To: connector design
Subject: 16-way right-angle boxed pin header

Makers of industrial control boards want the board half of a ribbon-cable connection, with the cable leaving parallel to the board at its edge. We plan 1,000,000 a year at a factory cost of 0.50 euro or less.

**Mating side.** IEC 60603-13: two rows of eight posts on a 2.54 mm grid, 0.64 ±0.02 mm square, standing 5.8 to 6.2 mm above the floor of a cavity 25.52 ±0.2 mm long, 6.3 to 6.7 mm wide and 6.4 ±0.2 mm deep. The polarizing slot is 4.3 to 4.7 mm wide and faces away from the board. Sockets are 5.9 to 6.1 mm thick plus a key 0.70 to 0.76 mm high; their contacts start 1 mm inside the face. A reversed socket must stop before any contacts touch. Mating takes up to 2 N a contact.

**Accessories.** Customers stock coding keys (body 4.0 mm wide, nose 2.0, hook 1.5) that clip on 5.08 mm from centre toward pin 1 and 7.62 mm the other way, and end locking clips 3.2 mm wide that hook behind a bar 2.0 mm deep at the rim.

**Board.** 1.6 mm thick, 1.0 mm plated holes on the same grid, wave soldered, then washed: leave 0.3 mm beneath. Tails show 0.8 to 1.5 mm below and drop in without straightening. Room: 31 mm long, 10.5 mm above the board, 15 mm back from the mouth.

**Duty.** 1 A a contact, 10 milliohms at most, 1.0 mm of air between contacts, 1,000 V test, -40 to +85 °C, UL 94 V-0. Each contact withstands 10 N of axial push.

**Maker.** A connector factory. Its forming tools open in one straight line, with no moving side parts, and its assembly cells push parts in from one side only.

# The design

**What the socket and the board leave open**

The standard fixes the cavity, the slot and the posts, and the board fixes the holes. I decide what joins them: the walls, how sixteen contacts are held, and how they turn through 90 degrees. Three loads matter. Mating pushes the header back with 16 × 2 = 32 N. Each contact must stand 10 N along its post. A knock can also catch a post from the side: 2.5 N at the tip, 6.1 mm from the root, gives 2.5 × 6.1 / 0.0437 = 350 MPa in a 0.64 mm square, which is a lot for cold-rolled brass. So the posts stand 6.0 mm above the floor of a 6.4 mm cavity, and their points stay 0.4 mm behind the rim.

**Getting sixteen tails round the corner**

If both rows used the same contact, the two tails of a column would land in one hole. I therefore use two contacts. The row nearer the board has the short one, with its tail 1.4 mm behind the housing. The other row has a long one, with both legs 2.54 mm longer, so that it nests round the first. The rearmost metal is then 8.9 + 3.94 + 0.35 = 13.19 mm from the mouth.

I consider a hood over the tails. With a 1.15 mm wall it reaches 14.3 mm and still fits the 15 mm allowed, but it closes the rear, and the rear is the only way to push bent contacts straight in. The tails stay open, which also helps washing.

Moulding the housing round the contacts would remove the pressing step. But the bent tails lie across the opening direction of the tool, so they would have to be bent afterwards, with sixteen loose contacts to load for every housing. Bending straight pins in the finished housing has its own problem: the short bend starts 0.45 mm behind the wall, which leaves little room for an anvil. I bend first and press in afterwards.

For fixing to the board, screw ears with 4 mm M2 heads would make the header 28 + 8 = 36 mm long, over the 31 mm limit. The soldered tails carry the load. In the worst case the eight short tails take all 32 N, 4 N each, over the 3.48 mm from post axis to board. With both ends held square, the stress is 4 × 3.48 / 2 / 0.028 = 250 MPa. Hard brass should bear that, but I want it tested.

**A cup that two halves of steel can form**

The housing is injection moulded in 30% glass-filled PBT, grade V-0. A liquid-crystal polymer would survive reflow, but these boards are only wave soldered, and the cost aim decides for PBT. At an assumed 15 s a shot, one cavity would run 4,170 hours a year; four cut that to about 1,040, so the production tool gets four.

The height limit would allow side walls of 1.8 mm. Cooling time grows roughly with thickness squared, so those would cool about 2.3 times as long as 1.175 mm walls. I take 1.175 mm at the sides and 1.25 mm at the ends, which makes the body 28.0 × 8.8 mm. The back wall has to be 2.5 mm to hold the contacts, so 1.3 mm deep grooves in its rear face, beside the contact field, bring it down to 1.2 mm there. Between the contacts it stays 2.5 mm and sets the cooling time, so the thinner side walls mainly save resin.

The tool parts just behind the rim and opens along the mating axis. Each opening must therefore run out to the mouth or to the rear. The slot, the key notches and the pin 1 arrow open forward. The end windows start behind a 2.0 mm bridge and run out to the rear, and so do the key windows. Steel then meets steel at each window and nothing moves sideways. Draft is 0.5 degrees. It takes the cavity from 25.5 × 6.45 mm at the mouth to 25.39 × 6.34 mm at the floor, still inside the standard.

The key seats are grooves 4.1 mm wide and 0.35 mm deep, which leaves 0.82 mm of wall. Three ribs 0.35 mm high keep the body off the board for washing.

**Stopping a reversed socket**

A bevel round the mouth, 0.4 mm wide and 0.86 mm deep, catches a socket that is off centre. Opposite the slot, the same bevel would steer a reversed socket's key inward and let it wedge the walls apart. There I cut the bevel back to a square ledge 5.0 mm wide. The cavity is 6.435 mm high at that depth, so a 6.1 mm socket with a 0.76 mm key overlaps the ledge by 0.42 mm. It stops with the posts 0.46 mm inside its face, short of contacts that start at 1 mm. A 5.9 mm socket with a 0.70 mm key overlaps by only 6.6 − 6.435 = 0.16 mm. A mouth 6.5 mm high would leave it 0.12 mm, which is too little to trust, so mine is 6.45 mm. The least height allowed, 6.3 mm at the floor, would give 0.2 mm of overlap but no room for moulding error. Mine leaves 0.04 mm for that, to be measured on the first mouldings, and the thickest socket keeps 6.34 − 6.1 = 0.24 mm of play. Even so, 0.16 mm is little: before the housing is released, thin and tilted sockets must be shown to stop the wrong way round.

**Holding a contact without scraping its gold**

The gilded post has to pass through the hole that later grips the contact. The hole is 0.65 mm square, the post 0.64 mm and the shank behind it 0.70 mm. The full shank bears over 2.1 mm. Assuming 30 MPa of pressure and 0.2 friction, and counting only the two faces without barbs, it holds 2 × 0.65 × 2.1 × 30 × 0.2 = 16 N. Friction alone could fade as the plastic creeps, so a barb 0.8 mm wide bites 0.075 mm into each side. A stop 1.3 mm wide sets the depth against the rear face. It could be no wider than 1.54 mm, because neighbouring stops need 1.0 mm of air; mine leave 1.24 mm.

The contacts are C260 brass. Phosphor bronze is the better spring, but the socket does all the springing, so the cheaper metal will do. If the whole 21 mm of the long contact were as thin as its tail, 0.29 mm², it would still have only 0.000062 × 21 / 0.29 = 4.5 milliohms.

Eight million of each a year justify a progressive die. It works in 0.7 mm strip, cuts stop, barb and collar in the plane of the strip, then bends the contact with a 0.6 mm inside radius. Coining brings post and tail to size and forms their points. Square wire wastes less, but pressing a 1.3 mm stop out of a 0.7 mm square thins it to about 0.38 mm. I accept that only about a quarter of the strip becomes contact.

Plating follows cutting: nickel all over, gold only on the post and tin on the tail. Keeping gold off the tail serves the cost aim directly. The 0.8 mm collar at the root of the tail gives the plating carrier a grip and ends 0.78 mm short of the board on the short contact.

The tail is 0.5 × 0.6 mm with rounded edges, 0.70 mm across corners, in a 1.0 mm hole. Its point finds the hole from 0.34 mm fore or aft. A 2 degree error on the long tail moves the point 8.82 × tan 2° = 0.31 mm, which leaves next to nothing for errors in board and housing. Both contact drawings must therefore limit the bending error to 1 degree, or 0.15 mm at the point, at the price of closer control of the die. The model doesn't carry that tolerance yet.

**Order of assembly**

Nothing is bought in but resin, strip and plating metals. The housing goes into a nest, rear toward the inserter. Eight short contacts are pressed in first, because the long tails would block their way. The eight long ones follow. Then come a camera check of the tips, the voltage test and a sampled push-out test.

**Check against the brief**

- Room: met, 28.0 of 31 mm long, 9.15 of 10.5 mm high over the ribs, 13.19 of 15 mm deep.
- Posts, cavity and slot: met at nominal size; the slot narrows to 4.39 mm at the floor, and the cavity's height there is only 0.04 mm above the least allowed.
- Reversed socket: met by geometry for the thickest socket, entered square. Not assured for the thinnest, at 0.16 mm of overlap, or for a tilted one; to be tested.
- Coding keys and locking clips: seats clear the given widths; clip-on feel to be tested.
- Wash gap: met, 0.35 mm where 0.3 is asked.
- Tails: met, 1.2 mm below the board, within 0.8 to 1.5; drop-in to be tested. A 1 degree bend error on the long tail leaves 0.19 mm for all other errors; 2 degrees would leave only 0.03 mm.
- Resistance: met by calculation for the contact alone, under 5 of 10 milliohms; with the socket's joint included, to be measured. Heating at 1 A to be tested.
- Air gap: met, 1.24 mm at the stops against 1.0. The 1,000 V test is to be done.
- 10 N push and 32 N mating: to be tested; the estimates are 16 N from friction alone and 250 MPa in the short tails.
- Temperature range, wave soldering and V-0: material chosen for them, to be tested.
- Tools and assembly direction: met, as every opening runs out to the mouth or the rear and every contact enters from the rear.
- Cost: not costed. PBT, brass and selective gold serve it, but materials, plating, moulding and assembly must be priced against the 0.50 euro before release.

Weak spots still open: the wall is 0.77 mm over the ledge, backed by the middle rib, and thinner still at the bevelled rim and the key ramps, where it falls to 0.24 mm. If the first mouldings don't fill there or crack in use, those walls must grow. Window shut-offs at 0.5 degrees will wear and may flash, so they need more draft or renewable inserts, to be settled with the toolmaker. The post has 0.005 mm a side in its hole, so coining must aim for the lower half of the post's tolerance or the gold will scrape; the hole's own tolerance has yet to be set to suit. Draft also slopes the rib soles, by 0.08 mm from front to rear, which the drop-in test must take in.

design.py (build123d, millimetres) builds the pieces and their assembly, and ends with product, the parts list, where each made piece names the folder of its shop programs. Its other words: joins: how the copies of a body hold; order: each copy with the way it comes from, and how far; yearly: how many are made in a year; spec: the ratings, loads, sizes and flows of such a product.

FILE: design.py
from math import radians, tan

from build123d import *


# Mating face to IEC 60603-13 (DIN 41651)
PITCH = 2.54
COLUMNS = 8
PIN = 0.64  # square posts
POST_LENGTH = 6.0
POCKET_LENGTH, POCKET_HEIGHT, POCKET_DEPTH = 25.5, 6.45, 6.4  # low, so that a reversed socket's key meets the ledge
SLOT_WIDTH = 4.5
FIRST_COLUMN = -(COLUMNS - 1) * PITCH / 2

# Housing
LENGTH, HEIGHT, DEPTH = 28.0, 8.8, 8.9
BACK_WALL = DEPTH - POCKET_DEPTH
DRAFT = 0.5
RIM_RADIUS, CORNER_RADIUS = 0.15, 0.25
LEAD_IN, LEAD_IN_ANGLE = 0.4, 65  # round the mouth and at the slot's corners
LEDGE_WIDTH = 5.0  # square ledge in the lead-in that stops a reversed socket's key
RIB_WIDTH, RIB_HEIGHT, RIB_PITCH = 1.1, 0.35, 4.5 * PITCH
SLOT_DEPTH, SLOT_RISE = 7.5, 2.1  # the slot runs on into the back wall
CLIP_WINDOW_WIDTH, CLIP_BRIDGE = 3.5, 2.0  # end windows for locking clips
KEY_PLACES = (-2 * PITCH, 3 * PITCH)  # seats for coding keys
KEY_GROOVE_WIDTH = 4.1  # runs through to the rear face
KEY_GROOVE_DEPTH = 0.35
KEY_NOTCH_WIDTH, KEY_NOTCH_DEPTH, KEY_NOTCH_LAND, KEY_RAMP_END = 2.1, 0.9, 0.25, 2.0
KEY_WINDOW_WIDTH, KEY_WINDOW_Z = 1.7, 5.0
ARROW_WIDTH, ARROW_DEPTH = 2.6, 0.25  # pin 1 arrow
ARROW_LENGTH = 2.2
PANEL_WIDTH, PANEL_HEIGHT, PANEL_DEPTH = 2.6, 2.0, 0.2  # sunk panel in the floor
PANEL_X, PANEL_Y = -11.1, -0.1
SLOT_PANEL_WIDTH = 3.4  # a second one at the end of the slot
RELIEF, RELIEF_DEPTH = 0.85, 0.3  # round the foot of each post
HOLE, HOLE_CHAMFER = 0.65, 0.1  # square; it lets the gilded post pass and grips the shank
CORING_WIDTH, CORING_DEPTH = 1.0, 1.3  # grooves that even out the back wall
CORING_X, CORING_Y = 11.0, 2.95

# Contacts; the tails fit 1.0 mm plated holes on the 2.54 mm grid of a 1.6 mm board
TAIL_WIDTH, TAIL_RADIUS = 0.5, 0.1
TAIL_LENGTH = 2.8  # beyond the ribs
TAIL_THICKNESS = 0.6
TAIL_TOP = HEIGHT / 2 + RIB_HEIGHT + TAIL_LENGTH
TIP_LENGTH, TIP_FLAT = 0.5, 0.3  # coined four-sided points on post and tail
SHANK, SHANK_LENGTH, SHANK_LEAD = 0.7, 2.4, 0.2  # square, 0.05 tight in its hole both ways
COLLAR_WIDTH, COLLAR_TOP, COLLAR_RAMP = 0.8, 2.7, 0.15  # at the root of the tail, clear of the board
COLLAR_FOOT = 1.7  # the long contact has the same collar
BEND_RADIUS = 0.6
STOP_WIDTH, STOP_LENGTH = 1.3, 0.4  # shoulder against the rear face
BARB_WIDTH, BARB_START, BARB_LAND, BARB_RAMP = 0.8, 0.7, 0.3, 0.4  # against push-out
SHORT_ROW, SHORT_REACH = PITCH / 2, 1.4  # post above the axis, tail behind the housing
LONG_ROW, LONG_REACH = -PITCH / 2, SHORT_REACH + PITCH


def drafted(size, depth):
    """What draft leaves of a size after some depth."""
    return size - 2 * depth * tan(radians(DRAFT))


def shell():
    """The housing's outside, with its stand-off ribs and key grooves."""
    with BuildPart() as body:
        with BuildSketch() as outline:
            Rectangle(LENGTH, HEIGHT)
            with Locations((0, -HEIGHT / 2)), GridLocations(RIB_PITCH, 0, 3, 1):
                Rectangle(RIB_WIDTH, 2 * RIB_HEIGHT)
            corners = outline.vertices().group_by(Axis.X)
            fillet(corners[0] + corners[-1] + outline.vertices().group_by(Axis.Y)[0], CORNER_RADIUS)
            with Locations([(x, HEIGHT / 2) for x in KEY_PLACES]):
                Rectangle(KEY_GROOVE_WIDTH, 2 * KEY_GROOVE_DEPTH, mode=Mode.SUBTRACT)
        extrude(amount=DEPTH)
        draft(body.faces().filter_by(Plane.XY, reverse=True), Plane.XY, DRAFT)
        fillet(body.faces().sort_by(Axis.Z)[0].edges(), RIM_RADIUS)
    return body.part


def make_housing():
    """Origin in the middle of the mouth; z runs to the rear, y to the slotted wall."""
    floor, rear = Plane.XY.offset(POCKET_DEPTH), Plane.XY.offset(DEPTH)
    slotted_wall = Plane.XZ.offset(-HEIGHT / 2)
    with BuildPart() as housing:
        # Shroud with its lead-in
        add(shell())
        with BuildSketch():
            Rectangle(POCKET_LENGTH, POCKET_HEIGHT)
        extrude(amount=DEPTH, taper=DRAFT, mode=Mode.SUBTRACT)
        rim = housing.faces().sort_by(Axis.Z)[0]
        chamfer(rim.inner_wires().edges(), LEAD_IN, angle=LEAD_IN_ANGLE, reference=rim)

        # Ledge at the foot of the lead-in, opposite the slot
        with BuildSketch(), Locations((0, -POCKET_HEIGHT / 2)):
            Rectangle(LEDGE_WIDTH, 2 * LEAD_IN)
        extrude(amount=LEAD_IN * tan(radians(LEAD_IN_ANGLE)), taper=DRAFT, mode=Mode.SUBTRACT)

        # Clip windows and key windows, open to the rear
        with BuildSketch(Plane.YZ), Locations((0, CLIP_BRIDGE)):
            Trapezoid(CLIP_WINDOW_WIDTH, DEPTH - CLIP_BRIDGE, 90 + DRAFT, align=(Align.CENTER, Align.MIN))
        extrude(amount=LENGTH / 2, both=True, mode=Mode.SUBTRACT)
        with BuildSketch(slotted_wall), Locations([(x, KEY_WINDOW_Z) for x in KEY_PLACES]):
            Trapezoid(KEY_WINDOW_WIDTH, DEPTH - KEY_WINDOW_Z, 90 + DRAFT, align=(Align.CENTER, Align.MIN))
            Circle(drafted(KEY_WINDOW_WIDTH, DEPTH - KEY_WINDOW_Z) / 2)
        extrude(amount=HEIGHT / 2, mode=Mode.SUBTRACT)

        # Back wall
        with BuildSketch(floor):
            Rectangle(drafted(POCKET_LENGTH, POCKET_DEPTH), drafted(POCKET_HEIGHT, POCKET_DEPTH))
        extrude(amount=BACK_WALL, taper=DRAFT)

        # Contact holes
        with BuildSketch(floor), GridLocations(PITCH, PITCH, COLUMNS, 2):
            Rectangle(HOLE, HOLE)
        extrude(amount=BACK_WALL, mode=Mode.SUBTRACT)
        holes = housing.faces().sort_by(Axis.Z)[-1].inner_wires()
        chamfer(holes.edges(), HOLE_CHAMFER)
        with BuildSketch(floor), GridLocations(PITCH, PITCH, COLUMNS, 2):
            Rectangle(RELIEF, RELIEF)
        extrude(amount=RELIEF_DEPTH, mode=Mode.SUBTRACT)

        # Sunk panel in the floor, and coring in the rear face round the contacts
        with BuildSketch(floor), Locations((PANEL_X, PANEL_Y)):
            Rectangle(PANEL_WIDTH, PANEL_HEIGHT)
        extrude(amount=PANEL_DEPTH, mode=Mode.SUBTRACT)
        with BuildSketch(rear):
            with GridLocations(2 * CORING_X, 0, 2, 1):
                SlotCenterToCenter(PITCH, CORING_WIDTH, rotation=90)
            with Locations((0, -CORING_Y)):
                SlotCenterToCenter(2 * CORING_X, CORING_WIDTH)
        extrude(amount=-CORING_DEPTH, taper=DRAFT, mode=Mode.SUBTRACT)

        # Polarizing slot with its sunk panel and bevelled corners
        with BuildSketch(), Locations((0, HEIGHT / 2)):
            Rectangle(SLOT_WIDTH, 2 * SLOT_RISE)
        extrude(amount=SLOT_DEPTH, taper=DRAFT, mode=Mode.SUBTRACT)
        with BuildSketch(Plane.XY.offset(SLOT_DEPTH)), Locations((0, HEIGHT / 2)):
            Rectangle(SLOT_PANEL_WIDTH, drafted(2 * SLOT_RISE, SLOT_DEPTH))
        extrude(amount=PANEL_DEPTH, taper=DRAFT, mode=Mode.SUBTRACT)
        with BuildSketch(slotted_wall):
            Trapezoid(SLOT_WIDTH + 2 * LEAD_IN, 3 * LEAD_IN, LEAD_IN_ANGLE, align=(Align.CENTER, Align.MIN))
        extrude(amount=HEIGHT / 2, mode=Mode.SUBTRACT)

        # Ramped notches that lead the coding keys on
        land, inside = HEIGHT / 2 - KEY_GROOVE_DEPTH - KEY_NOTCH_LAND, drafted(POCKET_HEIGHT, KEY_RAMP_END) / 2
        with BuildSketch(*[Plane.YZ.offset(x) for x in KEY_PLACES]):
            Polygon((inside, 0), (HEIGHT / 2, 0), (HEIGHT / 2, KEY_NOTCH_DEPTH), (land, KEY_NOTCH_DEPTH),
                    (inside, KEY_RAMP_END), align=None)
        extrude(amount=KEY_NOTCH_WIDTH / 2, both=True, mode=Mode.SUBTRACT)

        # Pin 1 arrow
        with BuildSketch(slotted_wall), Locations((FIRST_COLUMN, 0)):
            Polygon((-ARROW_WIDTH / 2, 0), (ARROW_WIDTH / 2, 0), (0, ARROW_LENGTH), align=None)
        extrude(amount=ARROW_DEPTH, mode=Mode.SUBTRACT)
    return housing.part


def barb_edge():
    """One edge of the stop and barb as (x, y), from the bend toward the post's tip."""
    side, stop, barb = SHANK / 2, STOP_WIDTH / 2, BARB_WIDTH / 2
    return [(side, STOP_LENGTH), (stop, STOP_LENGTH), (stop, 0), (side, 0), (side, -BARB_START), (barb, -BARB_START),
            (barb, -BARB_START - BARB_LAND), (side, -BARB_START - BARB_LAND - BARB_RAMP)]


def collar_edge():
    """One edge of the collar as (x, z), from the bend toward the tail's tip."""
    return [(SHANK / 2, COLLAR_FOOT), (COLLAR_WIDTH / 2, COLLAR_FOOT + COLLAR_RAMP),
            (COLLAR_WIDTH / 2, COLLAR_TOP - COLLAR_RAMP), (TAIL_WIDTH / 2, COLLAR_TOP)]


def both_edges(edge):
    """The outline that an edge makes with its mirror image."""
    return edge + [(-x, y) for x, y in reversed(edge)]


def contact(row, reach):
    """Origin on the post's axis at the housing's rear face; the post points to -y, the tail to +z."""
    with BuildPart() as pin:
        # Shank and bend, with a lead into the hole
        with BuildLine(Plane.YZ):
            FilletPolyline((-SHANK_LENGTH, 0), (reach, 0), (reach, COLLAR_FOOT), radius=BEND_RADIUS + SHANK / 2)
        with BuildSketch(Plane.XZ.offset(SHANK_LENGTH)):
            Rectangle(SHANK, SHANK)
        sweep()
        nose = pin.faces().sort_by(Axis.Y)[0]
        chamfer(nose.edges(), (SHANK - PIN) / 2, SHANK_LEAD, reference=nose)

        # Pointed post
        extrude(pin.faces().sort_by(Axis.Y)[0], BACK_WALL + POST_LENGTH - SHANK_LENGTH)
        tip = pin.faces().sort_by(Axis.Y)[0]
        chamfer(tip.edges(), (PIN - TIP_FLAT) / 2, TIP_LENGTH, reference=tip)

        # Stop and barb
        with BuildSketch():
            Polygon(*both_edges(barb_edge()), align=None)
        extrude(amount=SHANK / 2, both=True)

        # Collar, which slopes to the tail on all sides
        with BuildSketch(Plane.XZ.offset(-reach)):
            Polygon(*both_edges(collar_edge()), align=None)
        extrude(amount=SHANK / 2, both=True)
        top = pin.faces().sort_by(Axis.Z)[-1]
        chamfer(top.edges().filter_by(Axis.X), (SHANK - TAIL_THICKNESS) / 2, COLLAR_RAMP, reference=top)

        # Pointed tail with rounded edges
        extrude(pin.faces().sort_by(Axis.Z)[-1], TAIL_TOP - row - COLLAR_TOP)
        tip = pin.faces().sort_by(Axis.Z)[-1]
        chamfer(tip.edges(), (TAIL_THICKNESS - TIP_FLAT) / 2, TIP_LENGTH, reference=tip)
        fillet(pin.edges().filter_by(Axis.Z).group_by(Axis.Z)[-1], TAIL_RADIUS)
    return pin.part


def make_short_contact():
    return contact(SHORT_ROW, SHORT_REACH)


def make_long_contact():
    return contact(LONG_ROW, LONG_REACH)


if __name__ == "__main__":
    housing, short_contact, long_contact = make_housing(), make_short_contact(), make_long_contact()
    columns = [FIRST_COLUMN + i * PITCH for i in range(COLUMNS)]
    assembly = Compound(children=[
        Location((0, 0, HEIGHT / 2), (-90, 0, 0)) * housing,  # Housing-1
        *[Location((x, DEPTH, HEIGHT / 2 + SHORT_ROW)) * short_contact for x in columns],  # Short contact
        *[Location((x, DEPTH, HEIGHT / 2 + LONG_ROW)) * long_contact for x in columns],  # Long contact
    ])

SHORT_CONTACTS = [f"Short contact-{i + 1}" for i in range(COLUMNS)]
LONG_CONTACTS = [f"Long contact-{i + 1}" for i in range(COLUMNS)]
product = {
    "name": "16-way right-angle boxed header",
    "yearly": 1000000,
    "pieces": {
        "Housing": {"folder": "housing", "material": "PBT-GF30 V0", "finish": "#cbc7b6 plastic"},
        # Only the posts are gold; the tails are tinned
        "Short contact": {"folder": "short_contact", "material": "brass C260", "finish": "gold"},
        "Long contact": {"folder": "long_contact", "material": "brass C260", "finish": "gold"},
    },
    "joins": [[name, "Housing-1", "press"] for name in SHORT_CONTACTS + LONG_CONTACTS],
    "order": [
        {"put": ["Housing-1"]},
        {"put": SHORT_CONTACTS, "from": [0, 1, 0], "travel": DEPTH},
        {"put": LONG_CONTACTS, "from": [0, 1, 0], "travel": DEPTH + PITCH},
    ],
    "spec": {
        "size": [LENGTH, DEPTH + LONG_REACH + SHANK / 2, HEIGHT / 2 + TAIL_TOP],
        "grams": 2.42,
        # Push-out proof load on a post; in use the soldered tails hold the header on its board
        "loads": [{"on": name, "newtons": 10, "way": [0, 1, 0], "at": [FIRST_COLUMN, POCKET_DEPTH - POST_LENGTH, HEIGHT / 2 + row]}
                  for name, row in ((SHORT_CONTACTS[0], SHORT_ROW), (LONG_CONTACTS[0], LONG_ROW))],
    },
}
